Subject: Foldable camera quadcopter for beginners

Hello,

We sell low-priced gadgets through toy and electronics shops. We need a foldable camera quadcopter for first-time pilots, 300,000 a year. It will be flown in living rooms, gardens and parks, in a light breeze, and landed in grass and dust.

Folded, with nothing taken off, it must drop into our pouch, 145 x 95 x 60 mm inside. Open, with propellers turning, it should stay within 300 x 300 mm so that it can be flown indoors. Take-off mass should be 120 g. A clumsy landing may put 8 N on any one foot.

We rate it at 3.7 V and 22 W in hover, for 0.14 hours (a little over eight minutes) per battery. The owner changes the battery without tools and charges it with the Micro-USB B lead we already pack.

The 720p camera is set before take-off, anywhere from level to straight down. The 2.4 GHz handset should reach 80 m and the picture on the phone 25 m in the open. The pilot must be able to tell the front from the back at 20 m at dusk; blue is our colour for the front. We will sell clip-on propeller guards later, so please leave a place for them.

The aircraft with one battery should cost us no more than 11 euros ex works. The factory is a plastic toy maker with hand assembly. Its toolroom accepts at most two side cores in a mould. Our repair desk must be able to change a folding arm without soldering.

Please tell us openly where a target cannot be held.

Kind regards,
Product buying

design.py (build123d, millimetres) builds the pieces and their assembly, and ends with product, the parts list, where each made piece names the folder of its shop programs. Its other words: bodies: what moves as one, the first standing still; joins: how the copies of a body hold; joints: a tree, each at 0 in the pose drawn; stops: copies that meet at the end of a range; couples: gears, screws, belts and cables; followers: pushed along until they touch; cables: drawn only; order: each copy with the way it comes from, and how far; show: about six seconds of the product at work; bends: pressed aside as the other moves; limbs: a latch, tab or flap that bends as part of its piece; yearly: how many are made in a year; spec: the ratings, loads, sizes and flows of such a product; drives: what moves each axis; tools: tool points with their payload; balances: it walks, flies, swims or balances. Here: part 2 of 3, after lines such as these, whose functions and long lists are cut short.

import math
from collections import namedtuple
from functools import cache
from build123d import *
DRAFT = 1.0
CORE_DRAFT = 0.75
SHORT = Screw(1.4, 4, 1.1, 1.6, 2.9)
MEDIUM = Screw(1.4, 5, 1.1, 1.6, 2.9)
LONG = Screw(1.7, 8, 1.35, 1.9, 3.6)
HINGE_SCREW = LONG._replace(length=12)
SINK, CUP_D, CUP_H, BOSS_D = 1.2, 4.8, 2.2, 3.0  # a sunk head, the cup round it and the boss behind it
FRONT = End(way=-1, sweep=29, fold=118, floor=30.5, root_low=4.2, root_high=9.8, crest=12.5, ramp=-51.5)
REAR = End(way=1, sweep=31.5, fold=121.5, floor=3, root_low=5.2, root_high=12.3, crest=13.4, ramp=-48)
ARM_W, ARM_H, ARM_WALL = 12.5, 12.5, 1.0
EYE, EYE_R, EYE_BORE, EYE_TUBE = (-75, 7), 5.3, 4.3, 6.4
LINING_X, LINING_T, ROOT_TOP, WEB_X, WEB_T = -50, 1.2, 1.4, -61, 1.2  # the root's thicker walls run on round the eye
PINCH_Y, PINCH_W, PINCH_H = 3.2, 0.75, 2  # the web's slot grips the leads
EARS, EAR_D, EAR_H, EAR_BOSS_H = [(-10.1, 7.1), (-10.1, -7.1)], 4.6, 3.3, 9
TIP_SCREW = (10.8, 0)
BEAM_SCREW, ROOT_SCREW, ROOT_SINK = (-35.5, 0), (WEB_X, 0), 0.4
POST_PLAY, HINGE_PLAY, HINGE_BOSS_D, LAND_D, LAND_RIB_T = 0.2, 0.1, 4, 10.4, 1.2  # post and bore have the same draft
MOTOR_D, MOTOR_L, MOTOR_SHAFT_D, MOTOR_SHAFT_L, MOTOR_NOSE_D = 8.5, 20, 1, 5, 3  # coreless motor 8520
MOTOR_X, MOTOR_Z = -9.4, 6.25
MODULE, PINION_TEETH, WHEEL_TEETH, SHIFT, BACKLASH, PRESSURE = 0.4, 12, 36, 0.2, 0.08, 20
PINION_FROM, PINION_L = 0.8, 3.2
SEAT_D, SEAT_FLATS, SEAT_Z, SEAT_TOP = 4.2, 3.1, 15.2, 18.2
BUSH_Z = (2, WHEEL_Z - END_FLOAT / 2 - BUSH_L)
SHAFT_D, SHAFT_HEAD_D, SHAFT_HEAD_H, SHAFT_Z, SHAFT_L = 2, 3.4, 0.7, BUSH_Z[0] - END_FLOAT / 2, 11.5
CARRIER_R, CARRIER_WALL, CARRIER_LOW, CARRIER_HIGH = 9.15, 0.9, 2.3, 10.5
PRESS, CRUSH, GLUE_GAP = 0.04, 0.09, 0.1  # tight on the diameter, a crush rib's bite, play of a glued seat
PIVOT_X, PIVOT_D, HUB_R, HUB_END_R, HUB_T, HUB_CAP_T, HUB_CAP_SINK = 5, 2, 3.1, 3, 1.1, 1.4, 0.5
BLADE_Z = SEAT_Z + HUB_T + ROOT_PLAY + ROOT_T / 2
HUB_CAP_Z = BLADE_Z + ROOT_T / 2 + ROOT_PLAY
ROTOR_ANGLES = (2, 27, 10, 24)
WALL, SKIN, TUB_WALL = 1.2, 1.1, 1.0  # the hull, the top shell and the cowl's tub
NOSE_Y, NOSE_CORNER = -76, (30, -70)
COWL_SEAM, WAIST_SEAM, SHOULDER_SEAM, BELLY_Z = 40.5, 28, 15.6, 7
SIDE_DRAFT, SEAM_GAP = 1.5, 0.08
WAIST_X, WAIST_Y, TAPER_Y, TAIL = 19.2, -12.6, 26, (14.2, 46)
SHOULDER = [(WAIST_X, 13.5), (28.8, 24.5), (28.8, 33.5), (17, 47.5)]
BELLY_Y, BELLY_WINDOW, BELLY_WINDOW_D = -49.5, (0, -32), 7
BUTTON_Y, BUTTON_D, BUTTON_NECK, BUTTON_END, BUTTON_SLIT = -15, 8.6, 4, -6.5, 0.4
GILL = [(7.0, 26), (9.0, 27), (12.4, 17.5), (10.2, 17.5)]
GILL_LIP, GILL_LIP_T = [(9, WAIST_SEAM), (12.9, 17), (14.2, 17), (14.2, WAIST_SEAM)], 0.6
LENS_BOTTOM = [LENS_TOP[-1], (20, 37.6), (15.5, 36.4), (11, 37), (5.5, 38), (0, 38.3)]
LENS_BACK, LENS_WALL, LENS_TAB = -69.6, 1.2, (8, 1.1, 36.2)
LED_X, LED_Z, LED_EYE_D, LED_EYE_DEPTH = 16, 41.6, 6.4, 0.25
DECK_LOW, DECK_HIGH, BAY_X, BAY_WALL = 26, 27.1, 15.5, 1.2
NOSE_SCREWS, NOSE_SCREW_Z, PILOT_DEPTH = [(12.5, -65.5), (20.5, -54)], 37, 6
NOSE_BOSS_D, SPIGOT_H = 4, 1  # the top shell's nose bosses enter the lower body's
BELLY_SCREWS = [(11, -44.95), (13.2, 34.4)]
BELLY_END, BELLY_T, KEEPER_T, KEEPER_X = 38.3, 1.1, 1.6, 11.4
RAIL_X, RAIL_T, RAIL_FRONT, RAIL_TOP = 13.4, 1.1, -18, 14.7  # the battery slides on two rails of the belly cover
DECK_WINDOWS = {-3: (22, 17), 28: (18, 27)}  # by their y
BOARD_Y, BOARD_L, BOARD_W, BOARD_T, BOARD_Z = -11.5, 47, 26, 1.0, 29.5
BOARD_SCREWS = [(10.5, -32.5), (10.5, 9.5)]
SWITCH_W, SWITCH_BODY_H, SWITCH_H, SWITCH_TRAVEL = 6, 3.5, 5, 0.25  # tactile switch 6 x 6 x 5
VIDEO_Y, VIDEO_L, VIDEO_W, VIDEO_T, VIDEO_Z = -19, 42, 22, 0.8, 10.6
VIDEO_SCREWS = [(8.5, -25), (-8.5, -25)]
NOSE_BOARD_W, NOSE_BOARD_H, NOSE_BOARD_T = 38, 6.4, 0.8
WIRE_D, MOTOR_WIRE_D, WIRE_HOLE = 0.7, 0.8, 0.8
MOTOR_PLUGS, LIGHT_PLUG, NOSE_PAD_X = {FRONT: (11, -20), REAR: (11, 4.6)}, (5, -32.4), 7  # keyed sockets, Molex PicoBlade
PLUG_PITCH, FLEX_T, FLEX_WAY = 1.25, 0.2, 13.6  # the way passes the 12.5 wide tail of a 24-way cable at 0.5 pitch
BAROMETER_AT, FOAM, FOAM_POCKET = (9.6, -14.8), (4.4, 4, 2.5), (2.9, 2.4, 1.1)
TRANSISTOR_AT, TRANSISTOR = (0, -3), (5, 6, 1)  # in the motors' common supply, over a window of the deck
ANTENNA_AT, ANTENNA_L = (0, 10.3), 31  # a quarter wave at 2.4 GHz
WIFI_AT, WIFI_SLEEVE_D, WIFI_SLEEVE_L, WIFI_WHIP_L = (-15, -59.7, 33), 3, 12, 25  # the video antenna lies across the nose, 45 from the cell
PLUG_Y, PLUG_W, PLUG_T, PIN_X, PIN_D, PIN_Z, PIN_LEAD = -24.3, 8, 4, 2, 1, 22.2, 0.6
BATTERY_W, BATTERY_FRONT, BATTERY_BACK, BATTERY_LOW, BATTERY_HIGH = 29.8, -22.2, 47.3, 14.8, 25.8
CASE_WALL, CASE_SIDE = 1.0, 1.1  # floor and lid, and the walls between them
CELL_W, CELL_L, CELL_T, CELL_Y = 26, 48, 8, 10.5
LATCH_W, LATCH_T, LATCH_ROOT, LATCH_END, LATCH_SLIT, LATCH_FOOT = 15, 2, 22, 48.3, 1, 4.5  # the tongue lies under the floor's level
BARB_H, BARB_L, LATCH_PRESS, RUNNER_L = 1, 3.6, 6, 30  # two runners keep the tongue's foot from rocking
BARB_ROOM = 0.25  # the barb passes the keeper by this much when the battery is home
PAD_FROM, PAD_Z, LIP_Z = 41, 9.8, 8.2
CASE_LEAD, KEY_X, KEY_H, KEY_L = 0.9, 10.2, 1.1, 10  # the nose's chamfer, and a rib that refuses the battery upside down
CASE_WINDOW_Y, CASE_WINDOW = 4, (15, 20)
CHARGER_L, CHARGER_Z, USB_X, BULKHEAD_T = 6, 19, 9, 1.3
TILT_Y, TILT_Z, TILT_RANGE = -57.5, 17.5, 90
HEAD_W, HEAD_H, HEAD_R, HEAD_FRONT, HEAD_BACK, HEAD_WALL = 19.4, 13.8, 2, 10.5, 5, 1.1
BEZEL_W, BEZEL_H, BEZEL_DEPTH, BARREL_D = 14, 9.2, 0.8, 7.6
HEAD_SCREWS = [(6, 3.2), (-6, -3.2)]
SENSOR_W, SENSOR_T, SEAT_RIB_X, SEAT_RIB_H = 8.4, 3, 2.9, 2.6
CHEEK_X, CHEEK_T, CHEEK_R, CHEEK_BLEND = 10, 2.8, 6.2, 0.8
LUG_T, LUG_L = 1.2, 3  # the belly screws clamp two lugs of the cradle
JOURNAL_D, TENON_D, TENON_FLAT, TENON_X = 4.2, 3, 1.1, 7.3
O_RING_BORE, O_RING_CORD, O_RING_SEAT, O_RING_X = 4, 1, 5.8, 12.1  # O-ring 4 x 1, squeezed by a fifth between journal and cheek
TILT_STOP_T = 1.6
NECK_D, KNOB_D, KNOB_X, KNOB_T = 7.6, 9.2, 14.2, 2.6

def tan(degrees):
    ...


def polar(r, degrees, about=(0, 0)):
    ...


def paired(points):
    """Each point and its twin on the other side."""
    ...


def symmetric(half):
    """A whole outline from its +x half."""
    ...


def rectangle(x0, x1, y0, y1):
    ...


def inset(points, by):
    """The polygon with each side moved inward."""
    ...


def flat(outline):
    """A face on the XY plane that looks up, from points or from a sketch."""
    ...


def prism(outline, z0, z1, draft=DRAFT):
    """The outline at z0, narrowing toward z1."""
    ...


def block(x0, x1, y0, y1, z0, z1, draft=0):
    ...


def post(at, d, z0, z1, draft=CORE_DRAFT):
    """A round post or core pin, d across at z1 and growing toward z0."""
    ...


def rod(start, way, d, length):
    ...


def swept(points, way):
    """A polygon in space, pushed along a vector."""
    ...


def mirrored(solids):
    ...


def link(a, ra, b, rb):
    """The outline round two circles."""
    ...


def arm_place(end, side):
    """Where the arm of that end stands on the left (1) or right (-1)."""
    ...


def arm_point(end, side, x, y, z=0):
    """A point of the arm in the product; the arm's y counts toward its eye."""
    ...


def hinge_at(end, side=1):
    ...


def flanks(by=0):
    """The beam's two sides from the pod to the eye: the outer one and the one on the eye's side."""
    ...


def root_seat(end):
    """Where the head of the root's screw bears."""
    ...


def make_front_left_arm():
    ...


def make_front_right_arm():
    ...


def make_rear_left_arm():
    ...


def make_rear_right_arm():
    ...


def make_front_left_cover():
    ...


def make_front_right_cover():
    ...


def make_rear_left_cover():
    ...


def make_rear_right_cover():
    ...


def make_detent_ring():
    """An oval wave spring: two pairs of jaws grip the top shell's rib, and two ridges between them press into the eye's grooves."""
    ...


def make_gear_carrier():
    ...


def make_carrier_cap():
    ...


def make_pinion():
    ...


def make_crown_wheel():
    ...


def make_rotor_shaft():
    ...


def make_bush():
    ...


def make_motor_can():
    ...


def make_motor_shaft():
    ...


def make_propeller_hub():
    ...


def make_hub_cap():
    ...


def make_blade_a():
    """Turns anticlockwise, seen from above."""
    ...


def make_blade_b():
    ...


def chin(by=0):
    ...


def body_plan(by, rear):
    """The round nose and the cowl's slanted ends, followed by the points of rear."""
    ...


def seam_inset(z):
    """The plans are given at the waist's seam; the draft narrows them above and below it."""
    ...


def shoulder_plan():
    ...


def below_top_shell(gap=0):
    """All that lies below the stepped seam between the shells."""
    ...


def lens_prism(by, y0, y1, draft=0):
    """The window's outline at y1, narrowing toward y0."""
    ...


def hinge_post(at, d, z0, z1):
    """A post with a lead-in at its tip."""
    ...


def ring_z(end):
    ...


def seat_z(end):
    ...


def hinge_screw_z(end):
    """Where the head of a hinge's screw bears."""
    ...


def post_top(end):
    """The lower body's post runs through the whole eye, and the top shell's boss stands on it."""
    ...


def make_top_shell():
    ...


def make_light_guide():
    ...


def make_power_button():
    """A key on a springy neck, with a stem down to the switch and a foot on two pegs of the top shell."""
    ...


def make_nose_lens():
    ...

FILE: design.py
def arm_sweep(end):
    """The slot in which an arm's root swings; its two ends are the stops."""
    outer, inner = flanks(-0.02)
    reach = lambda line: [(-40, line[0][1]), *line[1:]]
    def turned(point, angle):
        p = Vector(point) - Vector(EYE)
        return arm_point(end, 1, *tuple(Vector(EYE) + p.rotate(Axis.Z, angle))[:2])[:2]
    fan = [*(turned(p, 0) for p in reversed(reach(outer))), turned((-30, 0), end.fold / 2), *(turned(p, end.fold) for p in reach(inner))]
    return prism(inset(fan, -10 * tan(DRAFT)), seat_z(end) + 10, seat_z(end))


def tub(by=0):
    """The lower half of the cowl."""
    return chin(by) & prism(body_plan(by + seam_inset(COWL_SEAM), []), COWL_SEAM + (0.5 if by else 0), 20, SIDE_DRAFT)


def hull():
    """The box round the battery bay; it rises to the cowl's seam behind the front arms."""
    plan = inset(rectangle(-WAIST_X, WAIST_X, BELLY_Y - 0.3, SHOULDER[0][1] + 2), -seam_inset(COWL_SEAM))
    return prism(plan, COWL_SEAM, BELLY_Z, SIDE_DRAFT) - [block(-30, 30, BELLY_Y - 5, WAIST_Y - 1.6, DECK_HIGH, COWL_SEAM + 1),
                                                          block(-30, 30, SHOULDER[0][1] + 0.8, 30, SHOULDER_SEAM + 1, BELLY_Z - 1, DRAFT)]


def deck_room(by=0):
    x = WAIST_X - WALL + 0.2 + by
    return block(-x, x, WAIST_Y - 6, SHOULDER[0][1] + 3, COWL_SEAM + 1, DECK_HIGH - by, DRAFT)


def shoulder_tray(by=0):
    """The lower body's part of the two rear hinge housings."""
    return prism(inset(shoulder_plan(), by), SHOULDER_SEAM + (0.5 if by else 0), BELLY_Z + by * 0.9, SIDE_DRAFT)


def bay(by=0):
    """The room under the deck, open downward: wide in front, the battery's guide behind."""
    front, x = BELLY_Y + WALL + 0.3, WAIST_X - seam_inset(BELLY_Z) - WALL + 0.2
    plan = symmetric([(x, front), (x, SHOULDER[0][1] - 1.9), (BAY_X, SHOULDER[0][1] - 1.9), (BAY_X, 60)])
    return prism(inset(plan, -by), BELLY_Z - 2, DECK_LOW + by, CORE_DRAFT)


def camera_window():
    x = CHEEK_X + CHEEK_T + 0.4
    return block(-x, x, BELLY_Y - 1, BELLY_Y + 2.5, BELLY_Z - 1, TILT_Z + CHEEK_R + 0.5, CORE_DRAFT)


def body_wells():
    """Cut from below: the ways to the shell screws."""
    return mirrored([*(post(at, LONG.sink, 20, NOSE_SCREW_Z) for at in NOSE_SCREWS), post(hinge_at(FRONT), LONG.sink, 20, hinge_screw_z(FRONT))])


def rear_boss():
    """It takes the belly cover's screw beside the latch's keeper, and carries the battery's rail on."""
    x, y = BELLY_SCREWS[1]
    return prism(link((x, y), BOSS_D / 2, (BAY_X - 0.9, y), BOSS_D / 2), RAIL_TOP - 0.1, BELLY_Z + CUP_H, CORE_DRAFT)


def deck_windows():
    """Cut from above: through these the mould forms the tops of the rear bosses."""
    x, y = BELLY_SCREWS[1]
    return mirrored([block(x - 2.2, BAY_X + 0.1, y - 2.2, y + 2.2, DECK_HIGH + 1, RAIL_TOP - 0.1, CORE_DRAFT)])


def antenna_saddles():
    x, y, z = WIFI_AT
    bed = rod((x - 1, y, z), (1, 0, 0), WIFI_SLEEVE_D + GLUE_GAP, WIFI_SLEEVE_L + 2)
    return [block(at - 0.6, at + 0.6, y - 2.7, y + 2.7, 25, z, CORE_DRAFT) - bed for at in (x + 4.5, x + WIFI_SLEEVE_L - 1.5)]


def land_ribs():
    """A cross of ribs round the front post, on which the eye's rim turns."""
    (x, y), r, t = hinge_at(FRONT), LAND_D / 2, LAND_RIB_T / 2
    ribs = [block(x - a, x + a, y - b, y + b, DECK_HIGH - 0.3, seat_z(FRONT) + HINGE_PLAY, CORE_DRAFT) for a, b in ((r, t), (t, r))]
    return [rib & chin(TUB_WALL / 2) for rib in ribs]


def gill_lips():
    """A raised strip behind each gill."""
    x = WAIST_X + GILL_LIP_T
    return mirrored([swept([(WAIST_X - 0.6, y, z) for y, z in GILL_LIP], (2, 0, 0)) & block(-x, x, 0, 20, WAIST_SEAM, BELLY_Z, SIDE_DRAFT) & below_top_shell(SEAM_GAP)])


def gills():
    return mirrored([swept([(WAIST_X - 2, y, z) for y, z in GILL], (40, 0, 0))])


@cache
def make_lower_body():
    with BuildPart() as nose:  # what stands on the floor of the cowl
        add([post(at, NOSE_BOSS_D + 2, 20, COWL_SEAM, DRAFT) - post(at, NOSE_BOSS_D + 0.1, COWL_SEAM, COWL_SEAM - SPIGOT_H, 10) for at in NOSE_SCREWS])
        add(post(hinge_at(FRONT), EYE_TUBE, 20, seat_z(FRONT), DRAFT))
        add(block(WAIST_X - 1, 29, -26.6, -24.8, 20, seat_z(FRONT), CORE_DRAFT))
        add(block(2.4, 3.7, LENS_BACK + 0.05, LENS_BACK + 4, 30, LED_Z - NOSE_BOARD_H / 2 - 0.05, CORE_DRAFT))
        add(block(2.4, 3.7, LENS_BACK + NOSE_BOARD_T + 0.05, LENS_BACK + 4, 30, LED_Z + 2, CORE_DRAFT))
        add(block(NOSE_BOARD_W / 2 + 0.05, NOSE_BOARD_W / 2 + 1.6, LENS_BACK + 0.15, LENS_BACK + 2.2, 30, COWL_SEAM, CORE_DRAFT))
        mirror(about=Plane.YZ)
        add(antenna_saddles())
        add(block(-3, 3, LENS_BACK - LENS_TAB[1] - 1.15, LENS_BACK - LENS_TAB[1] - 0.05, 32, LENS_BOTTOM[-1][1] - 0.4, CORE_DRAFT))
        add(block(-WAIST_X - 0.1, WAIST_X + 0.1, BELLY_Y - 0.4, WAIST_Y - 1.6, DECK_LOW - 2, DECK_HIGH, DRAFT))
        add(chin(TUB_WALL / 2), mode=Mode.INTERSECT)
    with BuildPart() as body:
        add(tub())
        add(tub(TUB_WALL), mode=Mode.SUBTRACT)
        add(lens_prism(0, NOSE_Y - 1, LENS_BACK + 0.1), mode=Mode.SUBTRACT)
        add(nose.part)
        # hull, battery bay and rear hinge trays
        add([hull() & below_top_shell(SEAM_GAP), *gill_lips()])
        add(deck_room(), mode=Mode.SUBTRACT)
        add(shoulder_tray() - [shoulder_tray(WALL), block(-30, 30, 0, SHOULDER[0][1] + 0.45, BELLY_Z - 1, SHOULDER_SEAM + 1, DRAFT)])
        add(block(-BAY_X - BAY_WALL - 0.1, BAY_X + BAY_WALL + 0.1, SHOULDER[0][1] - 1, SHOULDER[-1][1] - 0.3, BELLY_Z, DECK_HIGH, CORE_DRAFT))
        add([bay(), camera_window()], mode=Mode.SUBTRACT)
        add(mirrored([arm_sweep(FRONT), arm_sweep(REAR)]), mode=Mode.SUBTRACT)
        # hinge posts, the lands that the eyes turn on, and a foot round each rear screw
        add(mirrored([hinge_post(hinge_at(end), EYE_BORE - POST_PLAY, seat_z(end) - 0.5, post_top(end)) for end in (FRONT, REAR)]))
        add(mirrored([post(hinge_at(end), d, seat_z(end) - 0.5, seat_z(end) + HINGE_PLAY) for end, d in ((FRONT, EYE_TUBE - 0.2), (REAR, LAND_D))]))
        add(mirrored(land_ribs()))
        add(mirrored([post(hinge_at(REAR), 6, BELLY_Z + 0.5, BELLY_Z - 1.6, DRAFT) - post(hinge_at(REAR), LONG.sink, 0, BELLY_Z, 0)]))
        # bosses for the board and the belly cover, side guides and stops for the battery
        add([post(at, BOSS_D + 0.4, DECK_LOW + 0.5, BOARD_Z) for at in paired(BOARD_SCREWS)])
        add(post((0, BUTTON_Y), 2, DECK_LOW + 0.5, BOARD_Z))  # carries the board under the switch
        add(mirrored([post(BELLY_SCREWS[0], BOSS_D, DECK_LOW + 0.5, BELLY_Z + CUP_H + LUG_T), rear_boss()]))
        guide = [(BATTERY_W / 2 + 0.2, -19.4), (WAIST_X - 1, -19.4), (WAIST_X - 1, -15.4), (WAIST_X - 2.4, -15.4), (BATTERY_W / 2 + 0.2, -18.2)]
        add(mirrored([prism(guide, DECK_LOW + 0.5, BATTERY_LOW + 3, CORE_DRAFT),
                      block(10, 11.3, BATTERY_FRONT - 5, BATTERY_FRONT, DECK_LOW + 0.5, BATTERY_LOW + 3, CORE_DRAFT)]))
        add([*body_wells(), *deck_windows(), *gills()], mode=Mode.SUBTRACT)
        add([*(post(at, LONG.clear, NOSE_SCREW_Z, COWL_SEAM, 0) for at in paired(NOSE_SCREWS)),
             *mirrored([post(hinge_at(end), LONG.clear, post_top(end), hinge_screw_z(end)) for end in (FRONT, REAR)])], mode=Mode.SUBTRACT)
        add([*(post(at, SHORT.pilot, DECK_LOW - 1, BOARD_Z + 1, 0) for at in paired(BOARD_SCREWS)),
             *(post(at, SHORT.pilot, BELLY_Z, BELLY_Z + SINK + MEDIUM.length + 0.5, 0) for at in paired(BELLY_SCREWS))], mode=Mode.SUBTRACT)
        # the deck's openings: cable way, battery plug, and windows that cool the board and the battery
        with BuildSketch(Plane.XY.offset(DECK_LOW - 0.01)):
            with Locations((0, -41.5)):
                RectangleRounded(16, 9, 2)
            with Locations((0, PLUG_Y + 2)):
                Rectangle(PLUG_W + 0.4, PLUG_T + 4.4)
            for y, size in DECK_WINDOWS.items():
                with Locations((0, y)):
                    RectangleRounded(*size, 2)
        extrude(amount=WALL + 0.5, mode=Mode.SUBTRACT)
    return body.part


def belly_sinks():
    return [post(at, SHORT.sink, BELLY_Z - 1, BELLY_Z + SINK, 0) for at in paired(BELLY_SCREWS)]


def keeper():
    """The wall that the latch's barb catches behind, with a ramp at each end that leads the battery onto the rails."""
    front, top, x = BELLY_END - KEEPER_T, BATTERY_LOW - LATCH_T - 0.1, BAY_X - 0.3
    wall = lambda z, lead: [(front, BELLY_Z + 0.5), (BELLY_END, BELLY_Z + 0.5), (BELLY_END - 0.1, z - 1.4 * lead), (BELLY_END - 0.1 - lead, z), (front + 0.08, z)]
    return [swept([(-KEEPER_X, y, z) for y, z in wall(top, 0.4)], (2 * KEEPER_X, 0, 0)),
            *mirrored([swept([(KEEPER_X, y, z) for y, z in wall(RAIL_TOP, 1)], (x - KEEPER_X, 0, 0)) & block(0, x, 0, 50, BELLY_Z, BATTERY_LOW, CORE_DRAFT)])]


def rail():
    """It stiffens the cover too, and starts with a ramp."""
    end = BELLY_SCREWS[1][1] - BOSS_D / 2 - 0.4
    line = [(RAIL_FRONT - 4, BELLY_Z + 0.5), (end, BELLY_Z + 0.5), (end - 0.1, RAIL_TOP - 1), (end - 2.5, RAIL_TOP), (RAIL_FRONT, RAIL_TOP)]
    return swept([(0, y, z) for y, z in line], (BAY_X, 0, 0)) & block(RAIL_X - RAIL_T / 2, RAIL_X + RAIL_T / 2, -50, 50, BELLY_Z, BATTERY_LOW, CORE_DRAFT)


def make_belly_cover():
    x, step = WAIST_X - seam_inset(BELLY_Z) - WALL + 0.05, SHOULDER[0][1] - 2.05
    plan = symmetric([(x, BELLY_Y + WALL + 0.45), (x, step), (BAY_X - 0.15, step), (BAY_X - 0.15, BELLY_END)])
    with BuildPart() as cover:
        add(prism(plan, BELLY_Z, BELLY_Z + BELLY_T, 0))
        add([*keeper(), *mirrored([rail()])])
        add([post(at, CUP_D, BELLY_Z + 0.5, BELLY_Z + CUP_H) & prism(plan, BELLY_Z, BELLY_Z + 3, 0) for at in paired(BELLY_SCREWS)])
        add([post(at, BOSS_D + 0.4, BELLY_Z + 0.5, VIDEO_Z) for at in VIDEO_SCREWS])
        add([block(-6, 6, y - 0.5, y + 0.5, BELLY_Z + 0.5, VIDEO_Z) for y in (VIDEO_Y - VIDEO_L / 2 + 1, VIDEO_Y + VIDEO_L / 2 - 1)])
        add(post(BELLY_WINDOW, BELLY_WINDOW_D + 2.4, BELLY_Z + 0.1, BELLY_Z - 0.6, 10))
        add([*belly_sinks(), post(BELLY_WINDOW, BELLY_WINDOW_D, BELLY_Z - 1, BELLY_Z + BELLY_T, 0)], mode=Mode.SUBTRACT)
        add([*(post(at, SHORT.clear, 5, 12, 0) for at in paired(BELLY_SCREWS)), *(post(at, SHORT.pilot, 5, 12, 0) for at in VIDEO_SCREWS)], mode=Mode.SUBTRACT)
        with BuildSketch(Plane.XY.offset(BELLY_Z)):  # grille behind the camera, and cooling slots
            with Locations((0, -43.2)), GridLocations(2.6, 1, 6, 1):
                SlotOverall(5, 1.2, rotation=90)
            with Locations((0, -9)), GridLocations(3.6, 10, 7, 2):
                SlotOverall(7.5, 1.4, rotation=90)
            with Locations((0, -34)), GridLocations(18, 1, 2, 1), GridLocations(3.6, 1, 2, 1):
                SlotOverall(7.5, 1.4, rotation=90)
            with Locations((0, 19)), GridLocations(3.6, 10, 7, 2):
                SlotOverall(7.5, 1.4, rotation=90)
        extrude(amount=BELLY_T, mode=Mode.SUBTRACT)
    return cover.part


# ---------------------------------------------------------------- camera
# Head, back and cradle have the tilt axis as their x and look along their z.

def trunnion_seats():
    with BuildSketch() as seat:
        Circle((TENON_D + GLUE_GAP) / 2)
        with Locations((TENON_FLAT + GLUE_GAP / 2, 0)):
            Rectangle(2, 4, align=(Align.MIN, Align.CENTER), mode=Mode.SUBTRACT)
    return mirrored([Solid.extrude(Plane.YZ.offset(TENON_X - 0.3) * flat(seat.sketch), (30, 0, 0))])


def head_plan(by=0):
    with BuildSketch() as plan:
        RectangleRounded(HEAD_W - 2 * by, HEAD_H - 2 * by, HEAD_R - by)
    return plan.sketch


def head_room(by=HEAD_WALL):
    return prism(head_plan(by), HEAD_WALL - HEAD_BACK, HEAD_FRONT - BEZEL_DEPTH - by)


def make_camera_head():
    seam, floor = HEAD_WALL - HEAD_BACK, HEAD_FRONT - BEZEL_DEPTH - HEAD_WALL
    with BuildPart() as head:
        add(prism(head_plan(), seam, HEAD_FRONT))
        fillet(head.edges().group_by(Axis.Z)[-1], 0.5)
        add(head_room(), mode=Mode.SUBTRACT)
        with BuildSketch(Plane.XY.offset(HEAD_FRONT)):
            RectangleRounded(BEZEL_W, BEZEL_H, 1.4)
        extrude(amount=-BEZEL_DEPTH, taper=20, mode=Mode.SUBTRACT)
        add(mirrored([block(TENON_X - 0.1, HEAD_W / 2 - 0.7, -2.5, 2.5, floor + 0.3, -2.5, CORE_DRAFT)]))
        # four ribs with a lead-in hold the sensor square
        y, top = (SENSOR_W + GLUE_GAP) / 2, floor - SEAT_RIB_H
        line = [(y, floor + 0.3), (HEAD_H / 2 - 0.7, floor + 0.3), (HEAD_H / 2 - 0.7, top), (y + 0.5, top), (y, top + 0.8)]
        add(mirrored([swept([(SEAT_RIB_X - 0.5, way * y, z) for y, z in line], (1, 0, 0)) for way in (1, -1)]))
        add([post(at, BOSS_D, floor + 0.3, CUP_H - HEAD_BACK) for at in HEAD_SCREWS])
        add([block(x - 0.7, x + 0.7, y, math.copysign(HEAD_H / 2 - 0.7, y), floor + 0.3, CUP_H - HEAD_BACK, CORE_DRAFT) for x, y in HEAD_SCREWS])
        add([post(at, SHORT.pilot, seam, 5, 0) for at in HEAD_SCREWS], mode=Mode.SUBTRACT)
        add([post((0, 0), BARREL_D + 0.2, floor - 1, HEAD_FRONT, 0), *trunnion_seats()], mode=Mode.SUBTRACT)
    return head.part


def head_sinks():
    return [post(at, SHORT.sink, -HEAD_BACK - 1, SINK - HEAD_BACK, 0) for at in HEAD_SCREWS]


def make_camera_back():
    sensor_back = HEAD_FRONT - BEZEL_DEPTH - HEAD_WALL - SENSOR_T
    with BuildPart() as lid:
        add(prism(head_plan(), HEAD_WALL - HEAD_BACK, -HEAD_BACK, 0))
        add([post(at, CUP_D, 0.5 - HEAD_BACK, CUP_H - HEAD_BACK) for at in HEAD_SCREWS])
        add([block(-2.8, 2.8, y - 0.75, y + 0.75, 0.5 - HEAD_BACK, sensor_back, CORE_DRAFT) for y in (2.6, -2.6)])
        add([*head_sinks(), *(post(at, SHORT.clear, -6, 0, 0) for at in HEAD_SCREWS)], mode=Mode.SUBTRACT)
        with BuildSketch(Plane.XY.offset(-HEAD_BACK)):  # way of the flexible cable
            SlotOverall(FLEX_WAY + 0.6, 1.3)
        extrude(amount=HEAD_WALL, mode=Mode.SUBTRACT)
    return lid.part


def make_camera_module():
    floor = HEAD_FRONT - BEZEL_DEPTH - HEAD_WALL
    with BuildPart() as module:
        with Locations((0, 0, floor)):
            Box(SENSOR_W, SENSOR_W, SENSOR_T, align=(Align.CENTER, Align.CENTER, Align.MAX))
            Cylinder(BARREL_D / 2, HEAD_WALL + 0.1, align=(Align.CENTER, Align.CENTER, Align.MIN))
        with Locations((0, 0, floor + HEAD_WALL + 0.1)):
            Cone(1.4, BARREL_D / 2 - 0.6, 1.2, align=(Align.CENTER, Align.CENTER, Align.MAX), mode=Mode.SUBTRACT)
        with Locations((0, 0, floor - 1.2)):
            Sphere(1.8)
    return module.part


def cradle_plate_z():
    return TILT_Y - BELLY_Y - WALL - 0.55


def cheek_bores():
    """The trunnions' bearings, each with a recess for its friction ring."""
    recess = rod((O_RING_X - O_RING_CORD / 2, 0, 0), (1, 0, 0), O_RING_SEAT, 20)
    return mirrored([rod((CHEEK_X - 0.1, 0, 0), (1, 0, 0), JOURNAL_D + 0.15, 20) + recess])


def make_camera_cradle():
    face, low, high = cradle_plate_z(), BELLY_Z + BELLY_T + 0.05 - TILT_Z, DECK_LOW - 0.1 - TILT_Z
    with BuildPart() as cradle:
        add(block(-16.6, 16.6, low, high, face - 1.1, face))
        with BuildSketch(Plane.YZ.offset(CHEEK_X)):
            add(link((0, 0), CHEEK_R - 0.2, (0, face), CHEEK_R))
            Rectangle(20, -2 * face + 0.2, mode=Mode.INTERSECT)
        cheek = extrude(amount=CHEEK_T, dir=(1, 0, 0), mode=Mode.PRIVATE)
        cheek = (cheek & block(CHEEK_X, CHEEK_X + CHEEK_T, -9, 9, face - 0.1, CHEEK_R + 1, CORE_DRAFT)).solid()
        add(mirrored([cheek.fillet(CHEEK_BLEND, cheek.faces().sort_by(Axis.X)[-1].edges().sort_by(Axis.Z)[1:])]))
        # the two stops meet the head's back when it is level and when it looks down
        add(mirrored([block(4.8, 9, HEAD_BACK, HEAD_BACK + TILT_STOP_T, face - 0.1, -HEAD_BACK)]))
        with BuildSketch(Plane.XY.offset(face)):
            RectangleRounded(FLEX_WAY + 0.6, 8, 1)
            with Locations(paired([(BELLY_SCREWS[0][0], low)])):  # notches for the belly cover's screw cups
                Rectangle(CUP_D, 2 * (CUP_H - BELLY_T))
        extrude(amount=-1.1, mode=Mode.SUBTRACT)
        # two forked lugs lie between the belly cover's cups and the body's bosses
        x, y, z = BELLY_SCREWS[0][0], BELLY_Z + CUP_H - TILT_Z, TILT_Y - BELLY_SCREWS[0][1]
        fork = block(x - SHORT.clear / 2, x + SHORT.clear / 2, y - 1, y + 2, z, z - LUG_L) + rod((x, y - 1, z), (0, 1, 0), SHORT.clear, 3)
        add(mirrored([block(x - CUP_D / 2 - 0.5, x + CUP_D / 2 + 0.5, y, y + LUG_T, face - 1.1, face - 1.1 - LUG_L) - fork]))
        add(cheek_bores(), mode=Mode.SUBTRACT)
    return cradle.part


def make_trunnion():
    with BuildPart() as pin:
        with BuildSketch(Plane.XZ):
            neck, top = CHEEK_X + CHEEK_T + 0.05, KNOB_X + KNOB_T
            Polygon((0, TENON_X), (TENON_D / 2 - 0.3, TENON_X), (TENON_D / 2, TENON_X + 0.3), (TENON_D / 2, HEAD_W / 2),
                    (JOURNAL_D / 2 - 0.3, HEAD_W / 2), (JOURNAL_D / 2, HEAD_W / 2 + 0.3), (JOURNAL_D / 2, neck),
                    (NECK_D / 2, neck), (NECK_D / 2, KNOB_X), (KNOB_D / 2, KNOB_X), (KNOB_D / 2 - 0.1, top), (0, top), align=None)
        revolve(axis=Axis.Z)
        fillet(pin.edges().group_by(Axis.Z)[-1].filter_by(GeomType.CIRCLE), 0.5)
        add(block(-2, 2, TENON_FLAT, 2, TENON_X - 1, HEAD_W / 2), mode=Mode.SUBTRACT)
    return pin.part


def make_friction_ring():
    with BuildPart() as ring:
        Torus((O_RING_BORE + O_RING_CORD) / 2, O_RING_CORD / 2)
    return ring.part


# ---------------------------------------------------------------- battery

def case_plan(by=0):
    with BuildSketch() as plan:
        with Locations((0, (BATTERY_FRONT + BATTERY_BACK) / 2)):
            RectangleRounded(BATTERY_W - 2 * by, BATTERY_BACK - BATTERY_FRONT - 2 * by, 1.6 - by)
    return plan.sketch


def case_room(side=CASE_SIDE, floor=CASE_WALL):
    return prism(case_plan(side), BATTERY_HIGH - CASE_WALL, BATTERY_LOW + floor, CORE_DRAFT)


def case_ports():
    """Notches in the front wall for the contact socket and for the Micro-USB B charging socket, and in the rear wall over the latch."""
    x = LATCH_W / 2 + LATCH_SLIT + 0.15
    return [*(block(x - 4.1, x + 4.1, BATTERY_FRONT - 1, BATTERY_FRONT + 1.5, BATTERY_HIGH, CHARGER_Z + 0.7, CORE_DRAFT) for x in (0, USB_X + 0.3)),
            block(-x, x, BATTERY_BACK - 2.5, LATCH_END + 1, BATTERY_HIGH, BATTERY_LOW, CORE_DRAFT)]


def latch_slot():
    """The opening in the floor into which the tongue rises."""
    x = LATCH_W / 2 + LATCH_SLIT
    return block(-x, x, LATCH_ROOT, LATCH_END + 1, BATTERY_LOW + CASE_WALL + 0.5, BATTERY_LOW)


def pad_hollow(by=CASE_SIDE):
    return block(by - LATCH_W / 2, LATCH_W / 2 - by, PAD_FROM + by, LATCH_END - by, BATTERY_LOW, PAD_Z + by, CORE_DRAFT)


def nose_chamfer(z, way, size):
    """Cuts the lead-in along the case's lower (-1) or upper (1) front edge."""
    line = [(BATTERY_FRONT - size, z - 1.5 * way * size), (BATTERY_FRONT + 3 * size, z + 0.5 * way * size), (BATTERY_FRONT - size, z + 0.5 * way * size)]
    return swept([(-BATTERY_W, y, z) for y, z in line], (2 * BATTERY_W, 0, 0))


def latch():
    """Foot, runners, tongue, barb, and a hollow thumb pad with ribs and a lip to pull by."""
    low, catch = BATTERY_LOW - LATCH_T, BELLY_END - KEEPER_T - BARB_ROOM
    with BuildPart() as solid:
        with BuildSketch(Plane.YZ):
            Polygon((LATCH_ROOT - LATCH_FOOT - 2, BATTERY_LOW), (LATCH_ROOT - LATCH_FOOT + 1, low), (LATCH_ROOT, low), (LATCH_ROOT, BATTERY_LOW), align=None)
        extrude(amount=KEY_X, both=True)
        with BuildSketch(Plane.YZ.offset(KEY_X), Plane.YZ.offset(-KEY_X)), Locations((LATCH_ROOT - LATCH_FOOT / 2 - RUNNER_L / 2, BATTERY_LOW)):
            Polygon((0, 0), (5, -LATCH_T), (RUNNER_L - 5, -LATCH_T), (RUNNER_L, 0), align=None)
        extrude(amount=CASE_SIDE / 2, both=True)
        with BuildSketch(Plane.YZ):
            Polygon((LATCH_ROOT, low), (catch - BARB_L, low), (catch - 0.5, low - BARB_H), (catch, low - BARB_H), (catch, low),
                    (PAD_FROM + 0.5, low), (PAD_FROM + 0.5, BATTERY_LOW), (LATCH_ROOT, BATTERY_LOW), align=None)
        extrude(amount=LATCH_W / 2, both=True)
        add(block(-LATCH_W / 2, LATCH_W / 2, PAD_FROM, LATCH_END, BATTERY_LOW, PAD_Z, CORE_DRAFT))
        x = LATCH_W / 2 - 0.6
        add([block(-x, x, LATCH_END - 1.3, LATCH_END - 0.1, PAD_Z, LIP_Z), *(block(-x, x, y, y + 0.9, PAD_Z, PAD_Z - 0.4) for y in (PAD_FROM + 0.4, PAD_FROM + 2.3, PAD_FROM + 4.2))])
        add(pad_hollow(), mode=Mode.SUBTRACT)
    return solid.part


def make_battery_tray():
    bulkhead, x = BATTERY_FRONT + CASE_SIDE + CHARGER_L + 0.15, (BATTERY_W - CASE_SIDE) / 2
    with BuildPart() as tray:
        add(prism(case_plan(), BATTERY_HIGH - CASE_WALL, BATTERY_LOW, CORE_DRAFT))
        add([case_room(), *case_ports(), latch_slot()], mode=Mode.SUBTRACT)
        add(swept([(-x, y, z) for y, z in ((BATTERY_FRONT + 0.6, BATTERY_LOW + 2), (BATTERY_FRONT + 0.6, BATTERY_LOW + 0.7), (BATTERY_FRONT + 3.4, BATTERY_LOW + 0.7))], (2 * x, 0, 0)))
        add(nose_chamfer(BATTERY_LOW, -1, CASE_LEAD), mode=Mode.SUBTRACT)
        # the charge board lies on two ribs, and a bulkhead from wall to wall takes the plugs' push off the cell
        add([block(at - 0.55, at + 0.55, BATTERY_FRONT + 0.5, bulkhead + 0.5, BATTERY_LOW + 0.8, CHARGER_Z, CORE_DRAFT) for at in (-USB_X, USB_X)])
        add(block(-x, x, bulkhead - 0.05, bulkhead + BULKHEAD_T, BATTERY_LOW + 0.5, CHARGER_Z + 2, CORE_DRAFT))
        with BuildSketch(Plane.XY.offset(BATTERY_LOW)), Locations((0, CASE_WINDOW_Y)):
            RectangleRounded(*CASE_WINDOW, 2)
        extrude(amount=CASE_WALL, mode=Mode.SUBTRACT)
        with BuildSketch(Plane.YZ.offset(KEY_X)), Locations((BATTERY_FRONT + 2 * CASE_LEAD, BATTERY_LOW)):
            Polygon((0, 0), (2, -KEY_H), (KEY_L - 2, -KEY_H), (KEY_L, 0), align=None)
        extrude(amount=CASE_SIDE / 2, both=True)
        add(latch())
    return tray.part


def make_battery_lid():
    seam = BATTERY_HIGH - CASE_WALL
    stop = BATTERY_LOW + (BATTERY_BACK - LATCH_ROOT) * tan(LATCH_PRESS)
    with BuildPart() as lid:
        add(prism(case_plan(), seam, BATTERY_HIGH, 3))
        add(nose_chamfer(BATTERY_HIGH, 1, CASE_WALL / 2), mode=Mode.SUBTRACT)
        x, half = BATTERY_W / 2 - CASE_SIDE - 0.05, LATCH_W / 2 + LATCH_SLIT
        add([*mirrored([block(x - 1, x, y0, y1, seam, seam - 1.2) for y0, y1 in ((BATTERY_FRONT + 1.8, BATTERY_FRONT + 7), (36, BATTERY_BACK - 3))]),
             block(USB_X - 3.6, USB_X + 3.9, BATTERY_FRONT + 0.05, BATTERY_FRONT + 1.1, seam, CHARGER_Z + 3.5)])
        # this tab closes the rear wall, and stops the thumb pad
        add(block(-half, half, BATTERY_BACK - 1.3, BATTERY_BACK, seam, stop, CORE_DRAFT))
    return lid.part


def make_cell():
    with BuildPart() as cell:
        Box(CELL_W, CELL_L, CELL_T, align=(Align.CENTER, Align.CENTER, Align.MAX))
        fillet(cell.edges().filter_by(Axis.Y), 1.2)
    return cell.part

def make_charge_board():
    front, top = BATTERY_FRONT + 0.1, CHARGER_Z + 0.8
    with BuildPart() as board:
        add(block(-13.4, 13.4, front + CASE_SIDE, front + CASE_SIDE + CHARGER_L, CHARGER_Z, top))
        add([block(-3.9, 3.9, front, front + 5.5, top, BATTERY_HIGH - CASE_WALL - 0.05), block(USB_X - 3.5, USB_X + 4.1, front, front + 5.5, top, top + 2.6)])
        add([block(USB_X - 3.15, USB_X + 3.75, front, front + 4, top + 0.35, top + 2.25), *(rod((x, front, PIN_Z), (0, 1, 0), PIN_D, 4.6) for x in (PIN_X, -PIN_X))], mode=Mode.SUBTRACT)
        add([Solid.make_cone(PIN_D / 2 + PIN_LEAD, PIN_D / 2, 1.5 * PIN_LEAD, Plane((x, front, PIN_Z), z_dir=(0, 1, 0))) for x in (PIN_X, -PIN_X)], mode=Mode.SUBTRACT)
    return board.part


# ---------------------------------------------------------------- electrics

def bare_board(width, length, thick, holes):
    with BuildPart() as board:
        with BuildSketch():
            RectangleRounded(width, length, 1)
            for x, y, d in holes:
                with Locations((x, y)):
                    Circle(d / 2, mode=Mode.SUBTRACT)
        extrude(amount=thick)
    return board.part


def make_flight_board():
    return bare_board(BOARD_W, BOARD_L, BOARD_T, [*((x, y - BOARD_Y, SHORT.clear) for x, y in paired(BOARD_SCREWS)),
                                                  *((x, PLUG_Y - BOARD_Y, PIN_D + 0.2) for x in (PIN_X, -PIN_X)),
                                                  (ANTENNA_AT[0], ANTENNA_AT[1] - BOARD_Y, WIRE_HOLE)])


def make_video_board():
    return bare_board(VIDEO_W, VIDEO_L, VIDEO_T, [(x, y - VIDEO_Y, SHORT.clear) for x, y in VIDEO_SCREWS])


def make_nose_board():
    return bare_board(NOSE_BOARD_W, NOSE_BOARD_H, NOSE_BOARD_T, [])


def make_battery_plug():
    with BuildPart() as plug:
        add(block(-PLUG_W / 2, PLUG_W / 2, -PLUG_T / 2, PLUG_T / 2, PIN_Z - 2.2, BOARD_Z))
        for x in (PIN_X, -PIN_X):
            add([rod((x, 0, PIN_Z), (0, 1, 0), PIN_D, PLUG_T / 2 + 4), rod((x, 0, BOARD_Z), (0, 0, 1), PIN_D, BOARD_T + 1)])
    return plug.part


def make_antenna():
    with BuildPart() as wire:
        with BuildLine(Plane.YZ):
            FilletPolyline((0, -0.5), (0, 3), (ANTENNA_L - 2, 3), radius=1.5)
        with BuildSketch(Plane.XY.offset(-0.5)):
            Circle(WIRE_D / 2)
        sweep()
    return wire.part


def make_video_antenna():
    with BuildPart() as antenna:
        Cylinder(WIFI_SLEEVE_D / 2, WIFI_SLEEVE_L, align=(Align.CENTER, Align.CENTER, Align.MIN))
        Cylinder(WIRE_D / 2, WIFI_SLEEVE_L + WIFI_WHIP_L, align=(Align.CENTER, Align.CENTER, Align.MIN))
    return antenna.part


def make_barometer_foam():
    with BuildPart() as foam:
        Box(*FOAM, align=(Align.CENTER, Align.CENTER, Align.MIN))
        Box(*FOAM_POCKET, align=(Align.CENTER, Align.CENTER, Align.MIN), mode=Mode.SUBTRACT)
    return foam.part


def make_supply_transistor():
    with BuildPart() as package:
        Box(*TRANSISTOR, align=(Align.CENTER, Align.CENTER, Align.MIN))
    return package.part


def make_switch_body():
    with BuildPart() as body:
        Box(SWITCH_W, SWITCH_W, SWITCH_BODY_H, align=(Align.CENTER, Align.CENTER, Align.MIN))
        with Locations((0, 0, SWITCH_BODY_H)):
            Hole(1.8, 1.5 + SWITCH_TRAVEL)
    return body.part


def make_switch_plunger():
    with BuildPart() as plunger:
        add(post((0, 0), 3.5, SWITCH_BODY_H - 1.5, SWITCH_H, 0))
    return plunger.part


def tapping_screw(screw):
    d, length = screw.d, screw.length
    with BuildPart() as solid:
        with BuildSketch(Plane.XZ):
            Polygon((0, -length), (0.1 * d, -length), (d / 2, 0.8 * d - length), (d / 2, 0), (0.95 * d, 0), (0.95 * d, 0.48 * d), (0.66 * d, 0.83 * d), (0, 0.83 * d), align=None)
        revolve(axis=Axis.Z)
        with BuildSketch(Plane.XY.offset(0.83 * d)):
            Rectangle(d, 0.25 * d)
            Rectangle(0.25 * d, d)
        extrude(amount=-0.45 * d, mode=Mode.SUBTRACT)
    return solid.part


# ---------------------------------------------------------------- assembly

CORNERS = {"front left": (FRONT, 1), "front right": (FRONT, -1), "rear left": (REAR, 1), "rear right": (REAR, -1)}
ARMS = [arm_place(*corner) for corner in CORNERS.values()]
ROTORS = [Location(arm.position, (0, 0, angle)) for arm, angle in zip(ARMS, ROTOR_ANGLES)]
FROM_BELOW = Rot(180, 0, 0)
CAMERA = Location((0, TILT_Y, TILT_Z), (90, 0, 0))
MOTOR = Location((MOTOR_X, 0, MOTOR_Z), (0, 90, 0))
HINGE_SCREWS = [(*hinge_at(end, side), hinge_screw_z(end)) for end, side in CORNERS.values()]
CLOCKWISE, ANTICLOCKWISE = (1, 2), (0, 3)  # so each rotor's drag turns its arm against the open stop


def arm_screw_seats(end):
    return [*((*at, EAR_H - 1.1) for at in EARS), (*TIP_SCREW, SINK), (*BEAM_SCREW, SINK), (*ROOT_SCREW, root_seat(end))]


def wheel_angle(k):
    """How a rotor stands, counted from its arm."""
    return ROTOR_ANGLES[k] - ARMS[k].orientation.Z


def pinion_place(k):
    """The pinion on its shaft, turned so that it meshes with the wheel."""
    return ARMS[k] * MOTOR * Rot(0, 0, 180 + wheel_angle(k) * WHEEL_TEETH / PINION_TEETH) * Pos(0, 0, PINION_FROM)


def blade_places(rotor):
    return [rotor * Rot(0, 0, turn) * Pos(PIVOT_X, 0, BLADE_Z) for turn in (0, 180)]


if __name__ == "__main__":
    ring, carrier, cap, pinion, wheel = make_detent_ring(), make_gear_carrier(), make_carrier_cap(), make_pinion(), make_crown_wheel()
    shaft, bush, can, motor_shaft = make_rotor_shaft(), make_bush(), make_motor_can(), make_motor_shaft()
    hub, hub_cap, blade_a, blade_b, trunnion = make_propeller_hub(), make_hub_cap(), make_blade_a(), make_blade_b(), make_trunnion()
    friction_ring, short, medium, long, hinge_screw = make_friction_ring(), *map(tapping_screw, (SHORT, MEDIUM, LONG, HINGE_SCREW))
    assembly = Compound(children=[
        Location() * make_lower_body(),  # Lower body-1
        Location() * make_top_shell(),  # Top shell-1
        Location() * make_belly_cover(),  # Belly cover-1
        Location() * make_nose_lens(),  # Nose lens-1
        Location() * make_light_guide(),  # Light guide-1
        Location() * make_power_button(),  # Power button-1
        Location((0, BOARD_Y, BOARD_Z)) * make_flight_board(),  # Flight board-1
        Location((0, VIDEO_Y, VIDEO_Z)) * make_video_board(),  # Video board-1
        Location((0, LENS_BACK + NOSE_BOARD_T + 0.05, LED_Z), (90, 0, 0)) * make_nose_board(),  # Nose board-1
        Location((0, PLUG_Y, 0)) * make_battery_plug(),  # Battery plug-1
        Location((0, BUTTON_Y, BOARD_Z + BOARD_T)) * make_switch_body(),  # Power switch-1
        Location((0, BUTTON_Y, BOARD_Z + BOARD_T)) * make_switch_plunger(),  # Switch plunger-1
        Location((*ANTENNA_AT, BOARD_Z)) * make_antenna(),  # Antenna-1
        Location(WIFI_AT, (0, 90, 0)) * make_video_antenna(),  # Video antenna-1
        Location((*BAROMETER_AT, BOARD_Z + BOARD_T)) * make_barometer_foam(),  # Barometer foam-1
        Location((*TRANSISTOR_AT, BOARD_Z + BOARD_T)) * make_supply_transistor(),  # Supply transistor-1
        CAMERA * make_camera_cradle(),  # Camera cradle-1
        CAMERA * make_camera_head(),  # Camera head-1
        CAMERA * make_camera_back(),  # Camera back-1
        CAMERA * make_camera_module(),  # Camera module-1
        *[CAMERA * Rot(0, way * 90, 0) * trunnion for way in (1, -1)],  # Trunnion
        *[CAMERA * Rot(0, way * 90, 0) * Pos(0, 0, O_RING_X) * friction_ring for way in (1, -1)],  # Friction ring
        Location() * make_battery_tray(),  # Battery tray-1
        Location() * make_battery_lid(),  # Battery lid-1
        Location((0, CELL_Y, BATTERY_HIGH - CASE_WALL - 0.05)) * make_cell(),  # Cell-1
        Location() * make_charge_board(),  # Charge board-1
        ARMS[0] * make_front_left_arm(),  # Front left arm-1
        ARMS[1] * make_front_right_arm(),  # Front right arm-1
        ARMS[2] * make_rear_left_arm(),  # Rear left arm-1
        ARMS[3] * make_rear_right_arm(),  # Rear right arm-1
        ARMS[0] * make_front_left_cover(),  # Front left cover-1
        ARMS[1] * make_front_right_cover(),  # Front right cover-1
        ARMS[2] * make_rear_left_cover(),  # Rear left cover-1
        ARMS[3] * make_rear_right_cover(),  # Rear right cover-1
        *[Location((*hinge_at(end, side), ring_z(end))) * ring for end, side in CORNERS.values()],  # Detent ring
        *[arm * carrier for arm in ARMS],  # Gear carrier
        *[arm * Pos(0, 0, CARRIER_HIGH) * cap for arm in ARMS],  # Carrier cap
        *[arm * Pos(0, 0, z) * bush for arm in ARMS for z in BUSH_Z],  # Bush
        *[arm * MOTOR * can for arm in ARMS],  # Motor can
        *[arm * MOTOR * motor_shaft for arm in ARMS],  # Motor shaft
        *[pinion_place(k) * pinion for k in range(4)],  # Pinion
        *[rotor * wheel for rotor in ROTORS],  # Crown wheel
        *[rotor * Pos(0, 0, SHAFT_Z) * shaft for rotor in ROTORS],  # Rotor shaft
        *[rotor * Pos(0, 0, SEAT_Z) * hub for rotor in ROTORS],  # Propeller hub
        *[rotor * Pos(0, 0, HUB_CAP_Z) * hub_cap for rotor in ROTORS],  # Hub cap
        *[place * blade_a for k in ANTICLOCKWISE for place in blade_places(ROTORS[k])],  # Blade A
        *[place * blade_b for k in CLOCKWISE for place in blade_places(ROTORS[k])],  # Blade B
        *[rotor * Pos(0, 0, HUB_CAP_Z + HUB_CAP_T - HUB_CAP_SINK) * medium for rotor in ROTORS],  # Propeller screw
        *[arm * Pos(at) * FROM_BELOW * short for arm, (end, _) in zip(ARMS, CORNERS.values()) for at in arm_screw_seats(end)],  # Arm screw
        *[Pos(*at, NOSE_SCREW_Z) * FROM_BELOW * long for at in paired(NOSE_SCREWS)],  # Shell screw
        *[Pos(at) * FROM_BELOW * hinge_screw for at in HINGE_SCREWS],  # Hinge screw
        *[Pos(*at, BELLY_Z + SINK) * FROM_BELOW * medium for at in paired(BELLY_SCREWS)],  # Belly screw
        *[Pos(*at, BOARD_Z + BOARD_T) * short for at in paired(BOARD_SCREWS)],  # Flight board screw
        *[Pos(*at, VIDEO_Z + VIDEO_T) * short for at in VIDEO_SCREWS],  # Video board screw
        *[CAMERA * Pos(*at, SINK - HEAD_BACK) * FROM_BELOW * short for at in HEAD_SCREWS],  # Camera screw
    ])

GREY, BLACK = "#b9babc plastic", "#18181a plastic"


def moulded(name, material="ABS", finish=GREY, **more):
    return {name: {"folder": name.lower().replace(" ", "_"), "material": material, "finish": finish, **more}}


def screws(name, screw, **more):
    return {name: {"bought": f"TAPPING {screw.d}x{screw.length}", **more}}


MOTOR_NAME = "coreless motor 8.5 x 20, shaft 1, 3.7 V, 55000 rpm free, 0.33 ohm, in pairs of both hands, keyed 1.25 plug"
SWITCH_NAME = "push switch for boards, 6 mm square, 5 high, 0.25 travel, 1.6 N"
PIECES = {
    **moulded("Lower body"), **moulded("Top shell"), **moulded("Belly cover"), **moulded("Power button"),
    **moulded("Nose lens", "PC", "#1478ff plastic"), **moulded("Light guide", "PC", "#22b8e6 plastic"),
    **moulded("Camera cradle"), **moulded("Camera head"), **moulded("Camera back"), **moulded("Trunnion"),
    **moulded("Battery tray"), **moulded("Battery lid"),
    **{key: value for name in CORNERS for part in ("arm", "cover") for key, value in moulded(f"{name.capitalize()} {part}").items()},
    **moulded("Detent ring", "acetal (POM)", "white plastic", flexible=True),
    **moulded("Gear carrier", "PA6", BLACK), **moulded("Carrier cap", "PA6", BLACK),
    **moulded("Pinion", "PA6", "#e6d9a8 plastic"), **moulded("Crown wheel", "acetal (POM)", "white plastic"),
    **moulded("Propeller hub", finish=BLACK), **moulded("Hub cap", finish=BLACK),
    **moulded("Blade A", "PP", BLACK), **moulded("Blade B", "PP", BLACK),
    "Rotor shaft": {"folder": "rotor_shaft", "material": "cold-heading steel C10C", "finish": "nickel"},
    "Flight board": {"folder": "flight_board", "material": "FR4", "finish": "blue plastic"},
    "Video board": {"folder": "video_board", "material": "FR4", "finish": "blue plastic"},
    "Nose board": {"folder": "nose_board", "material": "FR4", "finish": "white plastic"},
    "Bush": {"bought": "sintered bronze bush 2 x 4 x 2", "material": "sintered bronze", "finish": "bronze", "grams": 0.13},
    "Friction ring": {"bought": f"ORING {O_RING_BORE}x{O_RING_CORD}"},
    "Motor can": {"bought": MOTOR_NAME, "material": "steel, nickel plated", "finish": "nickel", "grams": 5.47},
    "Motor shaft": {"bought": MOTOR_NAME, "material": "stainless steel", "finish": "steel", "grams": 0.18},
    "Power switch": {"bought": SWITCH_NAME, "material": "PA6", "finish": BLACK, "grams": 0.2},
    "Switch plunger": {"bought": SWITCH_NAME, "material": "PA6", "finish": BLACK, "grams": 0.03},
    # The plug's pins and its socket's springs are drawn line to line
    "Battery plug": {"bought": "battery connector, 2 pins at 4 mm, 12 A, board mount", "material": "nylon and plated brass", "finish": BLACK, "grams": 0.5},
    "Antenna": {"bought": "wire antenna 2.4 GHz, 31 mm", "material": "copper wire in pvc", "finish": "white plastic", "grams": 0.05},
    "Video antenna": {"bought": "sleeve antenna 2.4 GHz, 3 x 37, with 0.81 coaxial lead and MHF3 plug", "material": "brass sleeve and copper wire", "finish": BLACK, "grams": 0.4},
    "Barometer foam": {"bought": "self-adhesive open-cell foam cap 4.4 x 4 x 2.5", "material": "polyurethane foam", "finish": "black foam", "grams": 0.01},
    "Supply transistor": {"bought": "P-channel MOSFET, 20 V, at most 5 milliohm at 2.5 V on the gate, 5 x 6 x 1", "material": "epoxy and copper", "finish": BLACK, "grams": 0.1},
    "Camera module": {"bought": "camera module 720p, 8.4 x 8.4, lens 90 degrees, 24-way flexible cable 6 wide with a 12.5 tail", "material": "LCP and glass", "finish": "#0c1210 plastic", "grams": 0.6},
    "Cell": {"bought": "lithium polymer pouch cell 802648, 3.7 V, 1000 mAh, 25 C", "material": "foil pouch, lithium polymer", "finish": "silver foil", "grams": 19},
    "Charge board": {"bought": "charging and protection board for one lithium cell, with thermistor, Micro-USB B and 2-pin socket, 12 A", "material": "circuit board", "finish": "green plastic", "grams": 1.2},
    **screws("Propeller screw", MEDIUM, finish="black steel"), **screws("Arm screw", SHORT), **screws("Shell screw", LONG), **screws("Hinge screw", HINGE_SCREW),
    **screws("Belly screw", MEDIUM), **screws("Flight board screw", SHORT), **screws("Video board screw", SHORT), **screws("Camera screw", SHORT),
}

UP, DOWN = (0, 0, 1), (0, 0, -1)


def copies(name, first, count):
    return [f"{name}-{first + k + 1}" for k in range(count)]


def put(names, way=None, travel=20):
    return {"put": [names] if isinstance(names, str) else names, **({"from": way, "travel": travel} if way else {})}


def blades_of(k):
    return copies("Blade B", 2 * CLOCKWISE.index(k), 2) if k in CLOCKWISE else copies("Blade A", 2 * ANTICLOCKWISE.index(k), 2)


def stowed(k):
    """The hub across its arm and both blades along it."""
    name = list(CORNERS)[k]
    end, side = CORNERS[name]
    turn = (180 - wheel_angle(k)) % 180 - 90 - end.way * side * 3
    first = 90 if (wheel_angle(k) + turn) % 360 < 180 else -90
    return {f"{name} rotor": turn, f"{name} blade 1": first, f"{name} blade 2": -first}


def cable(d, finish, route, start=None, finish_way=None):
    """A cable through (body, point) pairs; at each it heads from the point before to the one after."""
    points = [Vector(p) for _, p in route]
    ways = [((b - a).normalized() + (c - b).normalized()).normalized() for a, b, c in zip(points, points[1:], points[2:])]
    ways = [Vector(start) if start else points[1] - points[0], *ways, Vector(finish_way) if finish_way else points[-1] - points[-2]]
    return {"d": d, "finish": finish, "through": [[body, tuple(p), tuple(w.normalized())] for (body, _), p, w in zip(route, points, ways)]}


def motor_pad(end, side, lead):
    """The plus (0) or minus (1) pin of a motor's socket."""
    x, y = MOTOR_PLUGS[end]
    return side * x, y + side * (0.5 - lead) * PLUG_PITCH


def motor_lead(name, lead, colour):
    """From the motor along the arm, round the eye's bore and in a slack loop to its plug on the flight board."""
    end, side = CORNERS[name]
    z, ring, y = end.root_low + ARM_WALL + 0.5 + lead * 0.9, (EYE_TUBE / 2 + EYE_R - ARM_WALL) / 2 - 0.04, 2.2 - 4.4 * lead
    leave = polar(ring, 100, EYE)
    in_arm = [(MOTOR_X - MOTOR_L, y, MOTOR_Z), (BEAM_SCREW[0], y * 1.35, MOTOR_Z), (-44, y * 0.7 + 0.8, z), (-53, 2.9, z),
              (WEB_X + 1.5, PINCH_Y, z), (WEB_X - 1.5, PINCH_Y, z), (-67, 5.3, z), (*polar(ring + 0.1, 30, EYE), z), (*polar(ring, 65, EYE), z), (*leave, z), (*polar(3.6, 190, leave), z)]
    d, (x, y) = lead * 0.9, motor_pad(end, side, lead)
    loop = ([(13, -27.5, 36.8 + d), (8, -27, 38.5 + d), (5.5, y - 3, 40 + d), (abs(x) - 2.6, y, 40.4 + d), (abs(x), y, 37)] if end is FRONT else
            [(18.6, 22.2 - d, 12 + d), (17.6, 19.5 - d, 19), (17.3, 18 - d, 26.5), (15.5, 15 - d, 33 + d), (12.5, 10 - d, 38.5 + d), (abs(x), y + 2.4, 39.5 + d), (abs(x), y, 37)])
    route = [*((f"{name} arm", arm_point(end, side, *p)) for p in in_arm), *(("frame", (side * a, b, c)) for a, b, c in (*loop, (abs(x), y, BOARD_Z + BOARD_T)))]
    return cable(MOTOR_WIRE_D, colour, route, finish_way=DOWN)


bodies = {"frame": [], "camera": ["Camera head-1", "Camera back-1", "Camera module-1", *copies("Trunnion", 0, 2), *copies("Camera screw", 0, 2)],
          "battery": ["Battery tray-1", "Battery lid-1", "Cell-1", "Charge board-1"], "plunger": ["Switch plunger-1"]}
# The weld is ultrasonic; cell and foam stick on double-sided tape
joins = [["Light guide-1", "Top shell-1", "glue"], ["Power button-1", "Top shell-1", "glue"],
         ["Battery plug-1", "Flight board-1", "solder"], ["Power switch-1", "Flight board-1", "solder"],
         ["Antenna-1", "Flight board-1", "solder"], ["Supply transistor-1", "Flight board-1", "solder"], ["Trunnion-1", "Camera head-1", "glue"], ["Trunnion-2", "Camera head-1", "glue"],
         ["Battery lid-1", "Battery tray-1", "weld"], ["Barometer foam-1", "Flight board-1", "glue"],
         ["Camera module-1", "Camera head-1", "glue"], ["Video antenna-1", "Lower body-1", "glue"], ["Cell-1", "Battery lid-1", "glue"]]
joints = [
    {"name": "camera tilt", "type": "hinge", "on": "frame", "moves": "camera", "at": (0, TILT_Y, TILT_Z), "axis": (1, 0, 0), "range": [0, TILT_RANGE],
     "holds_by": ["Friction ring-1", "Trunnion-1"]},
    {"name": "battery", "type": "slide", "on": "frame", "moves": "battery", "at": (0, BATTERY_BACK, PIN_Z), "axis": (0, 1, 0),
     "range": [0, BATTERY_BACK - BATTERY_FRONT + 1], "comes_out": True, "after": {"battery latch": LATCH_PRESS}, "holds_by": ["battery latch", "Belly cover-1"]},
    {"name": "power switch", "type": "slide", "on": "frame", "moves": "plunger", "at": (0, BUTTON_Y, BOARD_Z + BOARD_T + SWITCH_H), "axis": DOWN, "range": [0, SWITCH_TRAVEL]},
]
stops = [{"joint": "camera tilt", "at": at, "between": ["Camera back-1", "Camera cradle-1"]} for at in (0, TILT_RANGE)]
stops.append({"joint": "battery latch", "at": LATCH_PRESS, "between": ["battery latch", "Battery lid-1"]})
bends = [[f"Friction ring-{n}", f"Trunnion-{n}"] for n in (1, 2)]
couples, drives, arm_groups, propeller_steps, motor_leads = [], [], [], [], []
